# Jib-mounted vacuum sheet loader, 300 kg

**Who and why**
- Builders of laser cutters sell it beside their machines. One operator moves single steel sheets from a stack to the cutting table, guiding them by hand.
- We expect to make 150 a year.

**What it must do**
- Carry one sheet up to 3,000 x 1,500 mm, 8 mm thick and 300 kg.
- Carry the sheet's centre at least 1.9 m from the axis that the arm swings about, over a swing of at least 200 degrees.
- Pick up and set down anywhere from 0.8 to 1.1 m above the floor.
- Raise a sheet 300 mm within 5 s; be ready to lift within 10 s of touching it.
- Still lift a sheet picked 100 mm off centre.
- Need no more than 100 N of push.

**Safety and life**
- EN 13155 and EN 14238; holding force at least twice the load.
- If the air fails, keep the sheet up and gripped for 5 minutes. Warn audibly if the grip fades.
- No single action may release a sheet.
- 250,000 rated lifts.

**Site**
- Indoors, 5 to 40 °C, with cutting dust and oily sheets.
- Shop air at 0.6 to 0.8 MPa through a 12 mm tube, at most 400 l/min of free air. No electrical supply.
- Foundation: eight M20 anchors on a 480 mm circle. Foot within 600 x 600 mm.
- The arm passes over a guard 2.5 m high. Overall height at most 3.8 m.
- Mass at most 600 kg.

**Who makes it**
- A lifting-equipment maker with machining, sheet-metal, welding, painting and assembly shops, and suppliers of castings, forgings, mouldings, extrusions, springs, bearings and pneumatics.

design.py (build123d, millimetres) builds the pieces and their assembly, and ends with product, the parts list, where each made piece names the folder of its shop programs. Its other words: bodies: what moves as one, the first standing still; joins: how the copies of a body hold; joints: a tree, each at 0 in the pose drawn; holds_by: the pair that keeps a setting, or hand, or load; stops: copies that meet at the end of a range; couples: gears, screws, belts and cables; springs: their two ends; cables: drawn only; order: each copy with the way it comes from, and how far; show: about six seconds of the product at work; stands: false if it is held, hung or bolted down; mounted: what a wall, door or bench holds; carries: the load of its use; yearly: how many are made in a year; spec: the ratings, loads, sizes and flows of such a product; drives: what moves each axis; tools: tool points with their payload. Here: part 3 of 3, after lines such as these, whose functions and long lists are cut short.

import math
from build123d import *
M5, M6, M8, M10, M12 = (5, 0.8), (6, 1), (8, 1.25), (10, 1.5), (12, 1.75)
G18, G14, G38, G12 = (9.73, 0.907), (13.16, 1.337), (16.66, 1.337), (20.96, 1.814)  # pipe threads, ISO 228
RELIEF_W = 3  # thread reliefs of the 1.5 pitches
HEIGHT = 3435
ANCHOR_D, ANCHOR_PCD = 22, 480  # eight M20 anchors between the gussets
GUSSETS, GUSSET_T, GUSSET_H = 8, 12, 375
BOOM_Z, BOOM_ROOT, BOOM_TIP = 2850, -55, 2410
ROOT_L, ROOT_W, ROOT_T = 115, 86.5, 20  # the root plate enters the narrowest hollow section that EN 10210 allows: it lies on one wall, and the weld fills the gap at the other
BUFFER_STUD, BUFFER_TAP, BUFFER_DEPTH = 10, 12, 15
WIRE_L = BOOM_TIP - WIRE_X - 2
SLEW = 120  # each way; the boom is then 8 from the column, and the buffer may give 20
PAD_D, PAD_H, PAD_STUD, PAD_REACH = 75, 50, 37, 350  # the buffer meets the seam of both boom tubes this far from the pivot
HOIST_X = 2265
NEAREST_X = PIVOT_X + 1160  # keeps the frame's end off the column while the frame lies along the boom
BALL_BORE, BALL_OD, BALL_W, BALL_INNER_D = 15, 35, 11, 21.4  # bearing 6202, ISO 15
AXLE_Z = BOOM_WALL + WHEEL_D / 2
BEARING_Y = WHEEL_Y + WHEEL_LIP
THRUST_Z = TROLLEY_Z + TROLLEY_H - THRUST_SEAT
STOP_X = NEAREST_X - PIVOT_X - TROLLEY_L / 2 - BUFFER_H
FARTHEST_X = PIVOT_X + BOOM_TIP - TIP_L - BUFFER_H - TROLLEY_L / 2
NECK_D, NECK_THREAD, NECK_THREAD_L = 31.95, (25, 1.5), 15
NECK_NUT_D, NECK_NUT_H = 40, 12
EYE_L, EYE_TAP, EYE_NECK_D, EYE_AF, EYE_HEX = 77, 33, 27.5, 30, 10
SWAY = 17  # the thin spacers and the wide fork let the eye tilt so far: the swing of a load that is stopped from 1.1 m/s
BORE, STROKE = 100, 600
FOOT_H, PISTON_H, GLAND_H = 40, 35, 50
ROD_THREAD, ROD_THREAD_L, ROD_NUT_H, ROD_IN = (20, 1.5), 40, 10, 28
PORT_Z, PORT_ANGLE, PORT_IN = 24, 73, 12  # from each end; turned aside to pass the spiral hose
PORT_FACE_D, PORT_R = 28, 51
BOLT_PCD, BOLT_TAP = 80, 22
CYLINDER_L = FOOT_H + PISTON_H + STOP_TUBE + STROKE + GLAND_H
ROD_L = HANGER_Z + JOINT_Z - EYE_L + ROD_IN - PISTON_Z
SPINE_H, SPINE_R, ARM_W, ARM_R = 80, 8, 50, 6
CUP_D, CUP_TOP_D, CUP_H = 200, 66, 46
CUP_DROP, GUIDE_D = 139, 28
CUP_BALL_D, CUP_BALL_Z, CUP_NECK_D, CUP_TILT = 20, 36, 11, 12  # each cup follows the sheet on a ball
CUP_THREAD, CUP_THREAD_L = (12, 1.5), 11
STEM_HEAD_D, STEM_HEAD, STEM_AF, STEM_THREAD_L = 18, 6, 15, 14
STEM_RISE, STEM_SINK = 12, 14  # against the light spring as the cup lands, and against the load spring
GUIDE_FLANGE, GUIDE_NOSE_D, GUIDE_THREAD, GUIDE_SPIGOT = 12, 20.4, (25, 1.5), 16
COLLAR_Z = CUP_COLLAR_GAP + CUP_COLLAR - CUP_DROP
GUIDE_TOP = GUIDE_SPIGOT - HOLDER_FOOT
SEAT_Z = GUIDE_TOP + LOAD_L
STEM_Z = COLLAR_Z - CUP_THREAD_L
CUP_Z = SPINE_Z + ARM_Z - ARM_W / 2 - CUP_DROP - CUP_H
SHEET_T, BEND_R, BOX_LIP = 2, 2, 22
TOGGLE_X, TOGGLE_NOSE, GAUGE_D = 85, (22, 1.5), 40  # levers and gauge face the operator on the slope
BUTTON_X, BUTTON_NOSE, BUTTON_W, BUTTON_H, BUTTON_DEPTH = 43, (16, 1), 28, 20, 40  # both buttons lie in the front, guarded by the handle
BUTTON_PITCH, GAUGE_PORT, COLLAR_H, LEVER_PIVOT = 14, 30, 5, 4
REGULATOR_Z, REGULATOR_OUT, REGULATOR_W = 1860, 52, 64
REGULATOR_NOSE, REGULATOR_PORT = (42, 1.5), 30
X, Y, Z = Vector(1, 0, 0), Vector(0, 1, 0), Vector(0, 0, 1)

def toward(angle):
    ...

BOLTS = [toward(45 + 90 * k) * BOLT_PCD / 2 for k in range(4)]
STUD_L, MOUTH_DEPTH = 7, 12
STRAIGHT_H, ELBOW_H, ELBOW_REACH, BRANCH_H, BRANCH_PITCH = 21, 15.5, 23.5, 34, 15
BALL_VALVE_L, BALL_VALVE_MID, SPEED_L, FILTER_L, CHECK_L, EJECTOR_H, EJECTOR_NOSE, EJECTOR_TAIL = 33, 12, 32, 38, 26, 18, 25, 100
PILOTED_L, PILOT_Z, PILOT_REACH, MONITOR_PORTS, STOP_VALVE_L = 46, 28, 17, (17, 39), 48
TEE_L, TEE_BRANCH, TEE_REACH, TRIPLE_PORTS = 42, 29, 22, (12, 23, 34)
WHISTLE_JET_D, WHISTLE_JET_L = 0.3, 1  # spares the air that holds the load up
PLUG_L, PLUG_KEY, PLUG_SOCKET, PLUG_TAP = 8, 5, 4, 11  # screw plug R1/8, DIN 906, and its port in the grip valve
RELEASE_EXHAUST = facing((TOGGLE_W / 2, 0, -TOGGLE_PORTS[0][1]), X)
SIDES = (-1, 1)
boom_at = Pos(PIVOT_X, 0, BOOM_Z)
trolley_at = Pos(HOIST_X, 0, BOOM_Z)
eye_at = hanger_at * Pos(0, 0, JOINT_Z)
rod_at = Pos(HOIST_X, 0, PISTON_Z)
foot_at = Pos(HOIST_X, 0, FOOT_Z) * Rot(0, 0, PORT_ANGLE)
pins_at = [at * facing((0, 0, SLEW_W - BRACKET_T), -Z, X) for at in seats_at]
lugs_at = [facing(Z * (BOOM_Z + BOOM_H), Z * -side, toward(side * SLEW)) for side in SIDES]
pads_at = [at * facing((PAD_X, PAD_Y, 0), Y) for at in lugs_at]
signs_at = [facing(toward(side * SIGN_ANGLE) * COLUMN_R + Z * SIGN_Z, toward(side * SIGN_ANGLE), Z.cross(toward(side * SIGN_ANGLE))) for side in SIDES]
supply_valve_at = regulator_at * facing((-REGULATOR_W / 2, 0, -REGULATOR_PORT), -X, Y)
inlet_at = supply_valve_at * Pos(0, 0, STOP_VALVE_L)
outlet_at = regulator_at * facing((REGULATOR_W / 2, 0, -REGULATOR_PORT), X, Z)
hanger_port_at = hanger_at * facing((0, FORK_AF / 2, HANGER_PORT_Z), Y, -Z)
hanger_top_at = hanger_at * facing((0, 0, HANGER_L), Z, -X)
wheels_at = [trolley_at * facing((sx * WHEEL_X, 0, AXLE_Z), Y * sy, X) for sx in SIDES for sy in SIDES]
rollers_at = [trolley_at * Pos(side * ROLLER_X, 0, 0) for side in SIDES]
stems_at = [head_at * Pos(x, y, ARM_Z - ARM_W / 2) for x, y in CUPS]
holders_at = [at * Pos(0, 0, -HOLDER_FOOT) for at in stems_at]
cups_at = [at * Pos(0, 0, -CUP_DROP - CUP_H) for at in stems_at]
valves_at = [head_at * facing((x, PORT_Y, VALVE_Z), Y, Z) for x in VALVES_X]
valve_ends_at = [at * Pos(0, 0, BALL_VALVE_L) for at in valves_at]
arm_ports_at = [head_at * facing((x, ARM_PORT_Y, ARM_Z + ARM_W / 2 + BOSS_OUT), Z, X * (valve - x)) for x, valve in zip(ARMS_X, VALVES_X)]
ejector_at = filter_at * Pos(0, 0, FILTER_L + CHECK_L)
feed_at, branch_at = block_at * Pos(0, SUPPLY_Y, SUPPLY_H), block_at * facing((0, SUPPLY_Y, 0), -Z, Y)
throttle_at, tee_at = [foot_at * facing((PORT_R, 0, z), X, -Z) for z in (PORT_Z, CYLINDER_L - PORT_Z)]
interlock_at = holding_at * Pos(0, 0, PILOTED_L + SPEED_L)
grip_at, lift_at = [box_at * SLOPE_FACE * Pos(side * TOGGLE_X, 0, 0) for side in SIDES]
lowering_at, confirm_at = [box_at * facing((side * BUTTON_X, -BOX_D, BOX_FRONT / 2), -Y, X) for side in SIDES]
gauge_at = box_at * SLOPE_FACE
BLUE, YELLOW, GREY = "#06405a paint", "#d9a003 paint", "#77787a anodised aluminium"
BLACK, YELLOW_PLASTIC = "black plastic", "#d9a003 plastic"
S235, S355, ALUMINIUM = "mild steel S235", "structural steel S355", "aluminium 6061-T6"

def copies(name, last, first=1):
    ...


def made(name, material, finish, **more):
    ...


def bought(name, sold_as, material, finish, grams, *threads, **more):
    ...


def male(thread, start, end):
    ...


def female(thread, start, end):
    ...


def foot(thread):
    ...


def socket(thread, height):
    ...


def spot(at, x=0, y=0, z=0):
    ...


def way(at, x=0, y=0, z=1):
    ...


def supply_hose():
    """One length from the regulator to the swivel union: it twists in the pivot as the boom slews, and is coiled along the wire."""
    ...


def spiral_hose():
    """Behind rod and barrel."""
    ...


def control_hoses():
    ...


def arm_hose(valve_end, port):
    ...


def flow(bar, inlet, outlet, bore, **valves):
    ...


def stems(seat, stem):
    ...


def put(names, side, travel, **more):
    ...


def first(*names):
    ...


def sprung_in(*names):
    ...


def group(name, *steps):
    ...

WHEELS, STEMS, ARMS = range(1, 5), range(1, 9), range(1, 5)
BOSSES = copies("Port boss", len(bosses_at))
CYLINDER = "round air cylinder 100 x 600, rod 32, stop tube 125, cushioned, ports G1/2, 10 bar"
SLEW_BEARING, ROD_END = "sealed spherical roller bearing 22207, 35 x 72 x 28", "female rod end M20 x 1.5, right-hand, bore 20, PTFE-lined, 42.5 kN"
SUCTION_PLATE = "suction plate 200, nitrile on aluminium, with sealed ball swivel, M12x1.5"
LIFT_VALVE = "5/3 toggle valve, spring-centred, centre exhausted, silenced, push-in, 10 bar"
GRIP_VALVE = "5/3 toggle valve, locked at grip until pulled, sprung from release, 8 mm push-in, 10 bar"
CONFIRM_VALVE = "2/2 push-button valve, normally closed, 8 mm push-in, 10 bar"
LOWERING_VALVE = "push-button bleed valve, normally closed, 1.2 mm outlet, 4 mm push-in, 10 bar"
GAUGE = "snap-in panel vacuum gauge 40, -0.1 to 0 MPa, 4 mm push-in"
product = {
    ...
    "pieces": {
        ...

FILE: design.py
        **made("Stem guide", ALUMINIUM, "#2c2c2e anodised aluminium", threads=[male(GUIDE_THREAD, Z * GUIDE_SPIGOT, Z * RELIEF_W)]),
        **made("Cup stem", "steel C45", "blackened steel", threads=[male(CUP_THREAD, Z * 0, Z * STEM_THREAD_L)]), **made("Spring seat", "brass C360", "brass"),
        **made("Stem spring", "spring steel", "blackened steel"), **made("Load spring", "spring steel", "blackened steel"),
        "Locking screw": {"bought": "ISO10642 M6x16"}, "Track screw": {"bought": "ISO10642 M6x16"}, "Root screw": {"bought": "ISO10642 M5x12"},
        "Column screw": {"bought": "ISO7380 M6x12"}, "Tray screw": {"bought": "ISO7380 M5x10"}, "Clinch nut": {"bought": "CLINCH M5"},
        "Cylinder bolt": {"bought": "ISO10642 M10x30"}, "Set screw": {"bought": "ISO4026 M8x12", "finish": "blackened steel"},
        "Wire nut": {"bought": "ISO7040 M6"}, "Rod nut": {"bought": "ISO4035 M20x1.5", "finish": "#8a8b8e steel"},
        "Bearing inner ring": {"bought": "BEARING 6202"}, "Bearing outer ring": {"bought": "BEARING 6202"}, "Stem O-ring": {"bought": "ORING 9x1.5"},
        **bought("Slew bearing outer", SLEW_BEARING, "bearing steel 100Cr6", "ground steel", 190),
        **bought("Slew bearing inner", SLEW_BEARING, "bearing steel 100Cr6", "ground steel", 330),
        **bought("Slew stop stud", "rubber stop 75 x 50, stud M12 x 37", "zinc steel", "black paint", 100, male(M12, Z * 0, Z * -PAD_STUD)),
        **bought("Slew stop", "rubber stop 75 x 50, stud M12 x 37", "rubber NR", "#10262e rubber", 240),
        **bought("Buffer stud", "rubber buffer 40 x 30, stud M8 x 10", "zinc steel", "zinc steel", 24, male(M8, Z * 0, Z * -BUFFER_STUD)),
        **bought("Buffer", "rubber buffer 40 x 30, stud M8 x 10", "rubber NR", "black rubber", 40),
        **bought("Wheel circlip", "bore circlip DIN 472 35 x 1.5, groove 37 x 1.6", "spring steel", "blackened steel", 3.5, flexible=True),
        **bought("Axle circlip", "shaft circlip DIN 471 15 x 1, groove 14.3 x 1.1", "spring steel", "blackened steel", 0.7, flexible=True),
        **bought("Roller circlip", "shaft circlip DIN 471 12 x 1, groove 11.5 x 1.1", "spring steel", "blackened steel", 0.5, flexible=True),
        **bought("Hanger circlip", "shaft circlip DIN 471 20 x 1.2, groove 19 x 1.3", "spring steel", "blackened steel", 1.3, flexible=True),
        **bought("Roller shim", "shim ring 15 x 21 x 1, steel, DIN 988", "steel", "bright steel", 1.3),
        **bought("Bush", "wrapped composite bush 32 x 36 x 20", "steel-backed bronze and PTFE", "bronze", 32),
        **bought("Thrust bearing seat", "axial ball bearing 30 x 47 x 11, size 51106", "bearing steel 100Cr6", "ground steel", 26),
        **bought("Thrust bearing race", "axial ball bearing 30 x 47 x 11, size 51106", "bearing steel 100Cr6", "ground steel", 43),
        **bought("Hanger nut", "self-locking bearing nut M25x1.5, 40 x 12", "steel", "blackened steel", 68, female(NECK_THREAD, Z * 0, Z * NECK_NUT_H)),
        **bought("Rod end", ROD_END, "steel", "#8a8b8e steel", 286, female(ROD_THREAD, Z * -EYE_L, Z * (EYE_TAP - EYE_L))),
        **bought("Rod end ball", ROD_END, "bearing steel 100Cr6", "ground steel", 94),
        **bought("Piston rod", CYLINDER, "steel C45", "#8a8b8e steel", 8400, male(ROD_THREAD, Z * ROD_L, Z * (ROD_L - ROD_THREAD_L))),
        **bought("Barrel", CYLINDER, "aluminium", GREY, 4000, *[female(G12, (PORT_R, 0, z), (PORT_R - PORT_IN, 0, z)) for z in (PORT_Z, CYLINDER_L - PORT_Z)],
                 *[female(M10, at, at + Z * BOLT_TAP) for at in BOLTS]),
        **bought("Cup", SUCTION_PLATE, "rubber NBR", "#2c2c2e rubber", 200),
        **bought("Cup plate", SUCTION_PLATE, "aluminium", "#2c2c2e paint", 620),
        **bought("Cup swivel", SUCTION_PLATE, "steel", "blackened steel", 75,
                 female(CUP_THREAD, Z * (CUP_H + CUP_DROP + COLLAR_Z), Z * (CUP_H + CUP_DROP + STEM_Z))),
        **bought("Grommet", "rubber push-in grommet for a 46 mm hole, 2 mm panel", "rubber EPDM", "black rubber", 7),
        **bought("Pin grommet", "rubber push-in grommet for a 20 mm hole, 5 mm panel", "rubber EPDM", "black rubber", 2),
        **bought("Hose clip", "P-clip 10 mm, band 12 wide, M6", "zinc steel", "zinc steel", 7),
        **bought("Warning sign", "printed aluminium sign 100 x 150 x 2, crushing between sheet and column, two 6.6 mm holes", "aluminium", YELLOW, 80),

        **bought("Filter regulator", "air filter regulator G3/8, 5 micron, 0.05 to 0.85 MPa, with gauge", "aluminium", "light grey paint", 620, male(REGULATOR_NOSE, Z * 14, Z * 0),
                 *[female(G38, (side * REGULATOR_W / 2, 0, -REGULATOR_PORT), (side * (REGULATOR_W / 2 - STUD_L - 2), 0, -REGULATOR_PORT)) for side in SIDES]),
        **bought("Regulator nut", "panel nut M42x1.5", "aluminium", "black paint", 17, female(REGULATOR_NOSE, Z * 0, Z * 8)),
        **bought("Supply valve", "lockable 3/2 supply valve G3/8, 10 bar", "aluminium", "light grey paint", 120, foot(G38), socket(G38, STOP_VALVE_L)),
        **bought("Supply knob", "lockable 3/2 supply valve G3/8, 10 bar", "PA6", "red plastic", 15),
        **bought("Air inlet", "push-in fitting G3/8, 12 mm tube, straight, 10 bar", "brass", "nickel", 30, foot(G38)),
        **bought("Regulator elbow", "push-in elbow G3/8, 10 mm tube, 10 bar", "brass", "nickel", 38, foot(G38)),
        **bought("Swivel union stud", "rotary push-in union G1/4, 10 mm tube, elbow, 10 bar", "brass", "nickel", 18, foot(G14)),
        **bought("Swivel union elbow", "rotary push-in union G1/4, 10 mm tube, elbow, 10 bar", "brass", "nickel", 40),
        **bought("Elbow fitting", "push-in elbow G1/4, 8 mm tube, 10 bar", "brass", BLACK, 22, foot(G14)),
        **bought("Straight fitting", "push-in fitting G1/4, 8 mm tube, straight, 10 bar", "brass", "nickel", 17, foot(G14)),
        **bought("Hanger elbow", "push-in elbow G1/4, 10 mm tube, 10 bar", "brass", BLACK, 28, foot(G14)),
        **bought("Supply fitting", "push-in fitting G1/4, 10 mm tube, straight, 10 bar", "brass", "nickel", 20, foot(G14)),
        **bought("Gauge fitting", "push-in fitting G1/4, 4 mm tube, straight, 10 bar", "brass", "nickel", 15, foot(G14)),
        **bought("Triple elbow", "push-in triple elbow G1/4, three 4 mm tubes, 10 bar", "brass", BLACK, 38, foot(G14)),
        **bought("Port tee", "reducing tee G1/2 male, two G1/4 female, 10 bar", "brass", "nickel", 110, foot(G12), socket(G14, TEE_L),
                 female(G14, (TEE_REACH, 0, TEE_BRANCH), (TEE_REACH - STUD_L - 2, 0, TEE_BRANCH))),
        **bought("Branch fitting", "push-in Y branch G1/4, two 8 mm tubes, 10 bar", "brass", BLACK, 32, foot(G14)),
        **bought("Load holding valve", "pilot-operated check valve with speed control G1/4, male to female, 4 mm pilot, 10 bar", "brass", "nickel", 105, foot(G14), socket(G14, PILOTED_L)),
        **bought("Lift interlock", "3/2 air-piloted valve G1/4, normally open, switches at 0.1 MPa, 8 mm tube, 4 mm pilot, 10 bar", "aluminium", "light grey paint", 60, foot(G14)),
        **bought("Release interlock", "2/2 low-pressure piloted valve G1/4, normally open, shut above 0.05 MPa, 8 mm tube, 4 mm pilot, 10 bar", "aluminium", "light grey paint", 60, foot(G14)),
        **bought("Vacuum monitor", "3/2 pneumatic vacuum switch G1/4, normally open, shuts and vents its outlet at -60 kPa, 4 mm push-in, G1/8 outlet, 10 bar", "aluminium", "light grey paint", 70, foot(G14), socket(G18, PILOTED_L + 10)),
        **bought("Arming valve", "3/2 vacuum-piloted diaphragm valve G1/4, normally closed, opens at -2 kPa, pilot -100 to 50 kPa, 2 mm seat, 4 mm push-in, 10 bar", "aluminium", "light grey paint", 160, foot(G14)),
        **bought("Whistle", f"air whistle G1/8, {WHISTLE_JET_D} mm jet, 4 l/min at 0.5 MPa, opens at 0.1 MPa, 95 dB", "brass", "brass", 30, foot(G18)),
        **bought("Speed valve", "one-way flow control valve G1/4, male to female, 10 bar", "brass", "nickel", 48, foot(G14), socket(G14, SPEED_L)),
        **bought("Exhaust throttle", "exhaust throttle with silencer G1/2, with lock nut, 10 bar", "brass", "brass", 75, foot(G12)),
        **bought("Relief valve", "relief valve G1/4, opens at 20 kPa, tight under vacuum", "brass", "brass", 45, foot(G14)),
        **bought("Cup valve", "mini ball valve G1/4, male to female, 15 bar", "brass", "nickel", 58, foot(G14), socket(G14, BALL_VALVE_L)),
        **bought("Cup valve handle", "mini ball valve G1/4, male to female, 15 bar", "brass", "red paint", 12),
        **bought("Vacuum filter", "in-line vacuum filter G1/4, 50 micron", "aluminium", "light grey paint", 50, foot(G14), socket(G14, FILTER_L)),
        **bought("Vacuum check valve", "vacuum check valve G1/4, male to female", "brass", "brass", 42, foot(G14), socket(G14, CHECK_L)),
        **bought("Ejector", "multistage vacuum ejector G1/4 with silencer, -90 kPa, draws 340 l/min, 120 l/min of air at 0.5 MPa", "aluminium", "#2a4f8f paint", 170, foot(G14),
                 female(G14, (EJECTOR_NOSE, 0, EJECTOR_H), (EJECTOR_NOSE - STUD_L - 2, 0, EJECTOR_H))),
        **bought("Lift valve", LIFT_VALVE, "aluminium", "light grey paint", 140, male(TOGGLE_NOSE, Z * 8, Z * -SHEET_T)), **bought("Lift lever", LIFT_VALVE, "PA6", YELLOW_PLASTIC, 6),
        **bought("Grip valve", GRIP_VALVE, "aluminium", "light grey paint", 140, male(TOGGLE_NOSE, Z * 8, Z * -SHEET_T), female(G18, spot(RELEASE_EXHAUST), spot(RELEASE_EXHAUST, z=-PLUG_TAP))),
        **bought("Grip lever", GRIP_VALVE, "PA6", YELLOW_PLASTIC, 6),
        **bought("Exhaust plug", "taper screw plug DIN906 R1/8, steel, hexagon socket 5", S235, "blackened steel", 3.6, male(G18, Z * 0, Z * -PLUG_L)),
        **bought("Confirm valve", CONFIRM_VALVE, "aluminium", "light grey paint", 65, male(BUTTON_NOSE, Z * 8, Z * -SHEET_T)), **bought("Confirm button", CONFIRM_VALVE, "PA6", YELLOW_PLASTIC, 3),
        **bought("Lowering valve", LOWERING_VALVE, "aluminium", "light grey paint", 65, male(BUTTON_NOSE, Z * 8, Z * -SHEET_T)), **bought("Lowering button", LOWERING_VALVE, "PA6", YELLOW_PLASTIC, 3),
        **bought("Toggle nut", "panel nut M22x1.5", "brass", "brass", 8, female(TOGGLE_NOSE, Z * 0, Z * 4)),
        **bought("Button nut", "panel nut M16x1", "brass", "brass", 4, female(BUTTON_NOSE, Z * 0, Z * 4)),
        **bought("Vacuum gauge", GAUGE, "ABS", YELLOW_PLASTIC, 55), **bought("Gauge dial", GAUGE, "aluminium", "white paint", 3),
    },
    "bodies": {
        "column": ["Base plate-1"],
        "boom": ["Boom-1", "Root plate-1", "Upper tube-1", *copies("Upper tube cap", 2), "Pivot tube-1", "Brace-1", "Root cap-1", *copies("Root screw", 2), "Tip cap-1", "Track stop-1", *copies("Track screw", 4),
                 *copies("Set screw", 4), *copies("Buffer stud", 2), *copies("Buffer", 2), "Hose wire-1", "Wire nut-1", *copies("Slew pin", 2), *copies("Slew bearing inner", 2)],
        # Only the coiled hose makes the elbow of the swivel union stay with the trolley
        "trolley": ["Trolley body-1", *copies("Axle", 2), *copies("Bearing inner ring", 6), *copies("Axle circlip", 4), *copies("Roller pin", 2), *copies("Roller shim", 2), *copies("Roller circlip", 2),
                    *copies("Bush", 2), "Thrust bearing seat-1", "Swivel union elbow-1"],
        **{f"wheel {k}": [f"Wheel-{k}", f"Bearing outer ring-{k}", f"Wheel circlip-{k}"] for k in WHEELS},
        **{f"guide roller {k}": [f"Bearing outer ring-{k + 4}"] for k in (1, 2)},
        "hanger": ["Hanger-1", "Hanger nut-1", "Thrust bearing race-1", "Swivel union stud-1", "Hanger elbow-1", "Hanger pin-1", "Hanger circlip-1", *copies("Hanger spacer", 2), "Rod end ball-1"],
        "rod": ["Piston rod-1", "Rod end-1", "Rod nut-1"],
        "head": ["Spine-1", *copies("Spine cap", 4), *copies("Spine end", 2), "Hub-1", "Hub floor-1", *BOSSES, "Supply block-1", *copies("Cross arm", 4), *copies("Arm cap", 8), *copies("Cup holder", 8),
                 *copies("Stem guide", 8), *copies("Stem spring", 8), "Barrel-1", *copies("Cylinder bolt", 4), "Port tee-1", "Triple elbow-1", "Load holding valve-1",
                 "Speed valve-1", "Lift interlock-1", "Exhaust throttle-1", "Supply fitting-1", "Branch fitting-1", *copies("Cup valve", 4), *copies("Elbow fitting", 4), *copies("Straight fitting", 5),
                 "Gauge fitting-1", "Release interlock-1", "Vacuum monitor-1", "Whistle-1", "Arming valve-1", "Relief valve-1", "Vacuum filter-1", "Vacuum check valve-1", "Ejector-1",
                 "Control arm-1", "Control box-1", "Handle-1", "Grommet-1", "Control tray-1", *copies("Clinch nut", 4), *copies("Tray screw", 4),
                 "Grip valve-1", "Exhaust plug-1", "Lift valve-1", *copies("Toggle nut", 2), "Confirm valve-1", "Lowering valve-1", *copies("Button nut", 2), "Vacuum gauge-1", "Gauge dial-1"],
        **{f"seat {k}": [f"Spring seat-{k}", f"Load spring-{k}"] for k in STEMS},
        **{f"stem {k}": [f"Cup stem-{k}", f"Stem O-ring-{k}", f"Cup swivel-{k}"] for k in STEMS},
        **{f"cup {k}": [f"Cup plate-{k}", f"Cup-{k}"] for k in STEMS},
        **{f"cup valve {k}": [f"Cup valve handle-{k}"] for k in ARMS},
        "grip lever": ["Grip lever-1"], "lift lever": ["Lift lever-1"], "confirm button": ["Confirm button-1"], "lowering button": ["Lowering button-1"], "supply knob": ["Supply knob-1"],
    },
    "joins": [
        # MAG fillet welds; those of spine and cross arms are vacuum-tight, and those of the caps are ground flush
        *[["Column-1", other, "weld"] for other in ("Base plate-1", "Top bracket-1", "Lower bracket-1", *copies("Stop bracket", 2))],
        *[[gusset, other, "weld"] for gusset in copies("Gusset", GUSSETS) for other in ("Column-1", "Base plate-1")],
        *[["Boom-1", other, "weld"] for other in ("Root plate-1", "Upper tube-1")], *[["Pivot tube-1", other, "weld"] for other in ("Root plate-1", "Brace-1")],
        *[["Upper tube-1", other, "weld"] for other in ("Pivot tube-1", "Brace-1", *copies("Upper tube cap", 2))],
        *[["Spine-1", other, "weld"] for other in ("Hub-1", "Supply block-1", "Control arm-1", *copies("Spine cap", 2), *BOSSES[:-4], *copies("Cross arm", 3, 2))], ["Hub-1", "Hub floor-1", "weld"],
        *[[f"Spine end-{k}", other, "weld"] for k, outer in ((1, 1), (2, 4)) for other in (f"Spine cap-{k}", f"Spine cap-{k + 2}", f"Cross arm-{outer}")],
        *[[f"Cross arm-{(k + 1) // 2}", f"{piece}-{k}", "weld"] for k in STEMS for piece in ("Arm cap", "Cup holder")], *[[f"Cross arm-{k}", boss, "weld"] for k, boss in zip(ARMS, BOSSES[-4:])],
        *[["Control box-1", other, "weld"] for other in ("Control arm-1", "Handle-1")],
        ["Slew bearing outer-1", "Top bracket-1", "press"], ["Slew bearing outer-2", "Lower bracket-1", "press"],
        *[[other, "Trolley body-1", "press"] for other in (*copies("Axle", 2), *copies("Bush", 2))],
        *[[f"Bearing outer ring-{k}", f"Wheel-{k}", "press"] for k in WHEELS], ["Thrust bearing race-1", "Hanger-1", "press"],
        *[[nut, "Control box-1", "press"] for nut in copies("Clinch nut", 4)], ["Vacuum gauge-1", "Control box-1", "snap"], ["Hanger circlip-1", "Hanger pin-1", "snap"],
    ],
    "joints": [
        # 240 degrees is all that the column leaves a boom of this width, hinged this near to it
        {"name": "slew", "type": "hinge", "on": "column", "moves": "boom", "at": spot(boom_at), "axis": Z, "range": [-SLEW, SLEW], "holds_by": "hand"},
        {"name": "travel", "type": "slide", "on": "boom", "moves": "trolley", "at": spot(trolley_at, z=AXLE_Z), "axis": X, "range": [NEAREST_X - HOIST_X, FARTHEST_X - HOIST_X], "holds_by": "hand"},
        {"name": "swivel", "type": "hinge", "on": "trolley", "moves": "hanger", "at": spot(trolley_at, z=THRUST_Z), "axis": Z, "holds_by": "hand"},
        {"name": "sway", "type": "ball", "on": "hanger", "moves": "rod", "at": spot(eye_at), "axis": Z, "range": dict.fromkeys(("tilt", "lean", "turn"), [-SWAY, SWAY]), "holds_by": "hand"},
        # The cups reach from 690 to 1290 above the floor. The barrel can also turn on the rod, against its seals, but the swivel gives way first
        {"name": "lift", "type": "slide", "on": "rod", "moves": "head", "at": spot(rod_at), "axis": Z, "range": [-STROKE, 0]},
        *[{"name": f"wheel {k}", "type": "hinge", "on": "trolley", "moves": f"wheel {k}", "at": spot(wheels_at[k - 1], z=BEARING_Y + BALL_W / 2), "axis": Y} for k in WHEELS],
        *[{"name": f"guide roller {k}", "type": "hinge", "on": "trolley", "moves": f"guide roller {k}", "at": spot(rollers_at[k - 1], z=BALL_W / 2), "axis": Z} for k in (1, 2)],
        # The sheet draws a stem down with its seat; a cup that lands lifts the stem off the seat
        *[{"name": f"seat {k}", "type": "slide", "on": "head", "moves": f"seat {k}", "at": spot(stems_at[k - 1], z=SEAT_Z), "axis": Z, "range": [-STEM_SINK, 0]} for k in STEMS],
        *[{"name": f"stem {k}", "type": "slide", "on": f"seat {k}", "moves": f"stem {k}", "at": spot(holders_at[k - 1]), "axis": Z, "range": [0, STEM_RISE]} for k in STEMS],
        *[{"name": f"cup {k}", "type": "ball", "on": f"stem {k}", "moves": f"cup {k}", "at": spot(cups_at[k - 1], z=CUP_BALL_Z), "axis": Z, "range": [-CUP_TILT, CUP_TILT], "holds_by": "load"} for k in STEMS],
        *[{"name": f"cup valve {k}", "type": "hinge", "on": "head", "moves": f"cup valve {k}", "at": spot(valves_at[k - 1], z=BALL_VALVE_MID), "axis": -Z, "range": [0, 90],
           "holds_by": [f"Cup valve handle-{k}", f"Cup valve-{k}"]} for k in ARMS],
        # The springs that centre the levers and return the buttons, and the grip lever's lock, lie inside the bought valves
        {"name": "grip lever", "type": "hinge", "on": "head", "moves": "grip lever", "at": spot(grip_at, z=LEVER_PIVOT), "axis": X, "range": [-12, 12], "holds_by": ["Grip lever-1", "Grip valve-1"]},
        {"name": "lift lever", "type": "hinge", "on": "head", "moves": "lift lever", "at": spot(lift_at, z=LEVER_PIVOT), "axis": -X, "range": [-12, 12], "holds_by": "hand"},
        *[{"name": name, "type": "slide", "on": "head", "moves": name, "at": spot(at), "axis": Y, "range": [0, 3], "holds_by": "hand"} for name, at in (("confirm button", confirm_at), ("lowering button", lowering_at))],
        {"name": "supply knob", "type": "hinge", "on": "column", "moves": "supply knob", "at": spot(supply_valve_at, z=STOP_VALVE_L / 2), "axis": -Y, "range": [0, 90], "holds_by": ["Supply knob-1", "Supply valve-1"]},
    ],
    "stops": [
        {"joint": "slew", "at": -SLEW, "between": ["Boom-1", "Slew stop-1"]}, {"joint": "slew", "at": SLEW, "between": ["Boom-1", "Slew stop-2"]},
        {"joint": "travel", "at": NEAREST_X - HOIST_X, "between": ["Trolley body-1", "Buffer-1"]}, {"joint": "travel", "at": FARTHEST_X - HOIST_X, "between": ["Trolley body-1", "Buffer-2"]},
        *[{"joint": "lift", "at": at, "between": ["Barrel-1", "Piston rod-1"]} for at in (-STROKE, 0)],
        *[{"joint": f"{joint} {k}", "at": at, "between": [f"{piece}-{k}", f"{other}-{k}"]} for k in STEMS
          for joint, at, piece, other in (("seat", -STEM_SINK, "Cup stem", "Stem guide"), ("seat", 0, "Spring seat", "Cup holder"), ("stem", 0, "Cup stem", "Spring seat"), ("stem", STEM_RISE, "Cup swivel", "Stem guide"))],
    ],
    "couples": [{"follows": f"wheel {k}", "drive": "travel", "friction": True, "between": ["Boom-1", f"Wheel-{k}"]} for k in WHEELS],
    "springs": [*[{"copy": f"Stem spring-{k}", "from": ["head", spot(holders_at[k - 1], z=-GUIDE_FLANGE)], "to": [f"stem {k}", spot(stems_at[k - 1], z=COLLAR_Z)]} for k in STEMS],
                *[{"copy": f"Load spring-{k}", "from": ["head", spot(stems_at[k - 1], z=GUIDE_TOP)], "to": [f"seat {k}", spot(stems_at[k - 1], z=SEAT_Z)]} for k in STEMS]],
    # The air above the piston lifts: 7050 mm2 at 0.6 and 0.8 MPa. The pilot-operated check valve is the brake.
    "drives": [{"joint": "lift", "by": ["Piston rod-1", "Barrel-1"], "rated": 4230, "peak": 5640, "speed": 100, "brake": True}],
    "tools": [{"on": "Spine-1", "at": [HOIST_X, 0, CUP_Z], "payload_kg": 300}],
    "carries": [{"on": copies("Cup plate", 8), "newtons": 2950}],
    # Nothing is electric. The one supply is shop air, 0.6 to 0.8 MPa, 400 l/min at most:
    #   air inlet, lockable supply valve, filter regulator, one 10 mm hose up the column, through the lower pin and coiled in the boom,
    #   swivel union, hanger, spiral hose, supply block, branch fitting, lift valve and grip valve.
    # Lift valve up: lift interlock, speed valve (sets the rise), load holding valve, port tee, the room above the piston. Down: the pilot opens the holding valve, whose throttle sets the fall,
    #   and the head sinks by its own weight: it can't press on the stack. The room below the piston breathes through the exhaust throttle.
    # Three 4 mm tubes from the port tee carry the cylinder's own pressure, which outlasts the supply: 0.08 MPa with the empty head, 0.50 with the rated sheet, the full supply at the top stop.
    # Grip valve at grip: ejector, which draws through check valve and filter from the spine; from there a ball valve and a hose to each sealed arm and its two cups (14 l in all). The gauge reads the spine.
    # Arming valve, first tube: feeds the vacuum monitor only while the spine has 2 kPa of vacuum or more, that is while the ejector runs or a sheet is on the cups.
    #   Otherwise it shuts the cylinder's air off and vents the monitor's line: the empty head moves freely and in silence, against its top stop too.
    # Vacuum monitor: with less than 60 kPa of vacuum it passes that air to the whistle and to the pilot of the lift interlock. Both act from 0.1 MPa:
    #   a sheet of over 12 kg can't be raised, and one that hangs sounds the whistle, with or without the supply, and sinks slowly as its jet uses the air.
    #   From 60 kPa the monitor vents whistle and pilot, and the lift is free again.
    # Release interlock, second tube: shut above 0.05 MPa, that is until sheet and head both rest on the table, or hang on the cylinder's lower stop. Only then do the grip valve at release and the confirm button
    #   blow air into the spine, up to the relief valve's 20 kPa, so that no trapped air throws the head up. The exhaust of the grip valve's release side is plugged: the button alone lets no air in.
    # Lowering button, third tube: bleeds the cylinder with or without the supply, at 25 mm/s; it also empties it for service.
    # With the supply shut, the two check valves keep the head up and the sheet on.
    "cables": [supply_hose(), spiral_hose(), *control_hoses(), *map(arm_hose, valve_ends_at, arm_ports_at)],
    "order": [
        first("Base plate-1"), put("Column-1", Z, 60), *[put(f"Gusset-{k + 1}", toward(360 * k / GUSSETS), 200) for k in range(GUSSETS)], put("Lower bracket-1", X, 120), put("Top bracket-1", Z, 60),
        *[put(f"Stop bracket-{k}", way(lugs_at[k - 1], 1, 0, 0), 60) for k in (1, 2)],
        *[put([f"Slew stop stud-{k}", f"Slew stop-{k}"], way(pads_at[k - 1]), 50) for k in (1, 2)],
        *[put([f"Slew bearing outer-{k}", f"Slew bearing inner-{k}"], way(pins_at[k - 1]), 40) for k in (1, 2)],
        put("Regulator shelf-1", Y, 40), put(copies("Hose clip", 3), Y, 40), put(copies("Column screw", 5), Y, 30),
        *[step for k in (1, 2) for step in (put(f"Warning sign-{k}", way(signs_at[k - 1]), 40), put(copies("Column screw", 2 * k + 5, 2 * k + 4), way(signs_at[k - 1]), 30))],
        group("air unit", first("Filter regulator-1"), put(["Supply valve-1", "Supply knob-1"], -X, 20), put("Air inlet-1", -X, 20), put("Regulator elbow-1", X, 20)),
        put("@air unit", -Z, 90), put("Regulator nut-1", Z, 100),
        group("jib", first("Boom-1"), put("Root plate-1", -X, ROOT_L + 30), group("upper tube", first("Upper tube-1"), put("Brace-1", Z, 170)), put("@upper tube", Z, 40),
              put("Pivot tube-1", Z, 460), put("Upper tube cap-1", -X, 20), put("Upper tube cap-2", X, 20),
              group("track stop", first("Track stop-1"), put(["Buffer stud-1", "Buffer-1"], X, 30)), put("@track stop", X, BOOM_TIP - STOP_X + 80), put(copies("Track screw", 2), -Z, 30),
              put("Hose wire-1", X, WIRE_L + 20), put("Root cap-1", -X, 20), put(copies("Root screw", 2), -X, 20)),
        put("@jib", X, 200), put("Slew pin-1", Z, 120), put("Slew pin-2", -Z, 120), put(copies("Set screw", 2), Y, 60),
        put("Locking plate-1", Z, 20), put(copies("Locking screw", 4), Z, 30),
        group("lower plate", first("Locking plate-2"), put("Pin grommet-1", -Z, 15)), put("@lower plate", -Z, 20), put(copies("Locking screw", 8, 5), -Z, 30),
        group("carriage", first("Hanger-1"), put("Hanger elbow-1", Y, 20),
              group("trolley", first("Trolley body-1"), put("Bush-1", -Z, 30), put("Bush-2", Z, 30), put(copies("Axle", 2), Y, 70),
                    *[step for k in (1, 2) for step in (group(f"roller {k}", first(f"Roller pin-{k}"), put([f"Bearing inner ring-{k + 4}", f"Bearing outer ring-{k + 4}"], Z, 40), put(f"Roller shim-{k}", Z, 30)),
                                                        put(f"@roller {k}", -Z, 70), sprung_in(f"Roller circlip-{k}"))],
                    *[step for k in WHEELS for step in (group(f"wheel {k}", first(f"Wheel-{k}"), put([f"Bearing inner ring-{k}", f"Bearing outer ring-{k}"], way(wheels_at[k - 1]), 30), sprung_in(f"Wheel circlip-{k}")),
                                                        put(f"@wheel {k}", way(wheels_at[k - 1]), 30), sprung_in(f"Axle circlip-{k}"))]),
              put("@trolley", Z, 110), put(["Thrust bearing seat-1", "Thrust bearing race-1"], Z, 40), put("Hanger nut-1", Z, 30), put(["Swivel union stud-1", "Swivel union elbow-1"], Z, 20)),
        put("@carriage", X, 540),
        group("tip cap", first("Tip cap-1"), put(["Buffer stud-2", "Buffer-2"], -X, 30)), put("@tip cap", X, 90), put(copies("Track screw", 4, 3), -Z, 30), put(copies("Set screw", 4, 3), Z, 30), put("Wire nut-1", X, 30),
        group("cylinder", first("Barrel-1", "Piston rod-1"), put("Rod nut-1", Z, 50), put(["Rod end-1", "Rod end ball-1"], Z, 40), put("Hanger spacer-1", -Y, 20), put("Hanger spacer-2", Y, 20),
              put("Port tee-1", way(tee_at), 20), *[put(f"{valve}-1", -Z, 20) for valve in ("Load holding valve", "Speed valve", "Lift interlock")], put("Triple elbow-1", way(tee_at), 20)),
        put("@cylinder", -Z, 70), put("Hanger pin-1", -Y, 80), sprung_in("Hanger circlip-1"),
        group("cup frame", first("Spine-1"), put("Hub-1", -Z, 110), put("Hub floor-1", -Z, 20), put(BOSSES[:-5], Y, 20), put(BOSSES[-5], -Y, 20), put("Supply block-1", Y, 20),
              put("Control arm-1", -Y, 20), put("Spine cap-1", -X, 20), put("Spine cap-2", X, 20),
              put("Spine end-1", -X, 20), put("Spine end-2", X, 20), put("Spine cap-3", -X, 20), put("Spine cap-4", X, 20), put(copies("Cross arm", 4), -Z, 20),
              put(BOSSES[-4:], Z, 20), put(copies("Cup holder", 8), -Z, 40), put(copies("Arm cap", 8)[::2], -Y, 20), put(copies("Arm cap", 8)[1::2], Y, 20),
              group("control box", first("Control box-1"), put(copies("Clinch nut", 4), Z, 10), put("Handle-1", -Y, 20)), put("@control box", -Y, 20), put("Grommet-1", Y, 15),
              *[step for k in STEMS for step in (group(f"stem {k}", first(f"Cup stem-{k}"), put(f"Spring seat-{k}", -Z, 160), put(f"Load spring-{k}", -Z, 160), sprung_in(f"Stem O-ring-{k}"),
                                                       put(f"Stem guide-{k}", -Z, 90), put(f"Stem spring-{k}", -Z, 60), put([f"Cup swivel-{k}", f"Cup plate-{k}", f"Cup-{k}"], -Z, 30)),
                                                 put(f"@stem {k}", -Z, 110))],
              *[put([f"Cup valve-{k}", f"Cup valve handle-{k}"], Y, 20) for k in ARMS], put(copies("Straight fitting", 4), Y, 20), put(copies("Elbow fitting", 4), Z, 20),
              put("Vacuum filter-1", Y, 20), put("Vacuum check valve-1", Y, 20), put("Ejector-1", Y, 20), put("Straight fitting-5", X, 20),
              put(["Relief valve-1", "Release interlock-1", "Vacuum monitor-1"], Y, 20), put("Whistle-1", Y, 20), put("Gauge fitting-1", -Y, 20), put("Supply fitting-1", Z, 20), put("Branch fitting-1", -Z, 20),
              {"put": ["Arming valve-1"], "path": [[0, 20, 0], [0, 0, SPINE_H]]},
              *[{"put": [f"{name} valve-1", f"{name} button-1"], "path": [[0, 45, 0], [0, 0, -90]]} for name in ("Confirm", "Lowering")], put(copies("Button nut", 2), -Y, 30),
              group("grip valve", first("Grip valve-1", "Grip lever-1"), put("Exhaust plug-1", X, 20)),
              *[put(valve, -way(gauge_at), 110) for valve in ("@grip valve", ["Lift valve-1", "Lift lever-1"])], put(copies("Toggle nut", 2), way(gauge_at), 50),
              put(["Vacuum gauge-1", "Gauge dial-1"], way(gauge_at), 50), put("Control tray-1", -Y, 280), put(copies("Tray screw", 4), -Z, 20)),
        put("@cup frame", -Z, 170), put(copies("Cylinder bolt", 4), -Z, 40), put("Exhaust throttle-1", way(throttle_at), 20),
    ],
    "show": [
        {"move": {"lift": -STROKE, "lift lever": -12}, "seconds": 1.1},
        {"move": {"lift lever": 0, "grip lever": 12, **stems(0, STEM_RISE)}, "seconds": 0.4},
        {"move": {"lift": 0, "lift lever": 12, **stems(-6, 0)}, "seconds": 1.2},
        {"move": {"slew": -75, "travel": -700, "swivel": 75, "lift lever": 0}, "seconds": 1.6},
        {"move": {"lift": -350, "lift lever": -12}, "seconds": 0.7},
        {"move": {"lift": -368, **stems(0, STEM_RISE)}, "seconds": 0.3},
        {"move": {"lift lever": 0, "grip lever": -12, "confirm button": 3}, "seconds": 0.3},
        {"move": {"lift": 0, "lift lever": 12, "grip lever": 0, "confirm button": 0, **stems(0, 0)}, "seconds": 0.7},
        {"move": {"slew": 0, "travel": 0, "swivel": 0, "lift lever": 0}, "seconds": 1.2},
    ],
    "stands": False,
    "mounted": ["Base plate-1"],
    "spec": {"grams": 520000,
             "size": [None, None, HEIGHT], "mates": [["Base plate-1", f"PCD {ANCHOR_PCD}"]],
             "loads": [{"in": "Barrel-1", "bar": 8}],
             "work": [{"drive": "lift", "by": "fluid", "out": "lift", "travel": STROKE, "newtons": 2950, "rated": 4230}],
             "flows": [flow(8, spot(inlet_at, z=STRAIGHT_H - 3), spot(outlet_at, ELBOW_REACH - 3, 0, ELBOW_H), 6, open={"supply knob": 0}, shut={"supply knob": 90}),
                       flow(8, spot(hanger_top_at, ELBOW_REACH - 3, 0, ELBOW_H), spot(hanger_port_at, ELBOW_REACH - 3, 0, ELBOW_H), 6),
                       flow(8, spot(feed_at, z=STRAIGHT_H - 3), spot(branch_at, BRANCH_PITCH / 2, 0, BRANCH_H - 3), 5),
                       flow(8, spot(interlock_at, z=PILOTED_L - 3), spot(foot_at, PORT_R - 1.5 * PORT_IN, 0, CYLINDER_L - GLAND_H), 5),
                       # The last two carry vacuum, given as a difference of pressure
                       flow(0.9, spot(cups_at[0], z=CUP_BALL_Z), spot(arm_ports_at[0], ELBOW_REACH - 3, 0, ELBOW_H), 5),
                       flow(0.9, spot(valve_ends_at[1], z=STRAIGHT_H - 3), spot(ejector_at, z=EJECTOR_H), 5, open={"cup valve 2": 0}, shut={"cup valve 2": 90})]},
}
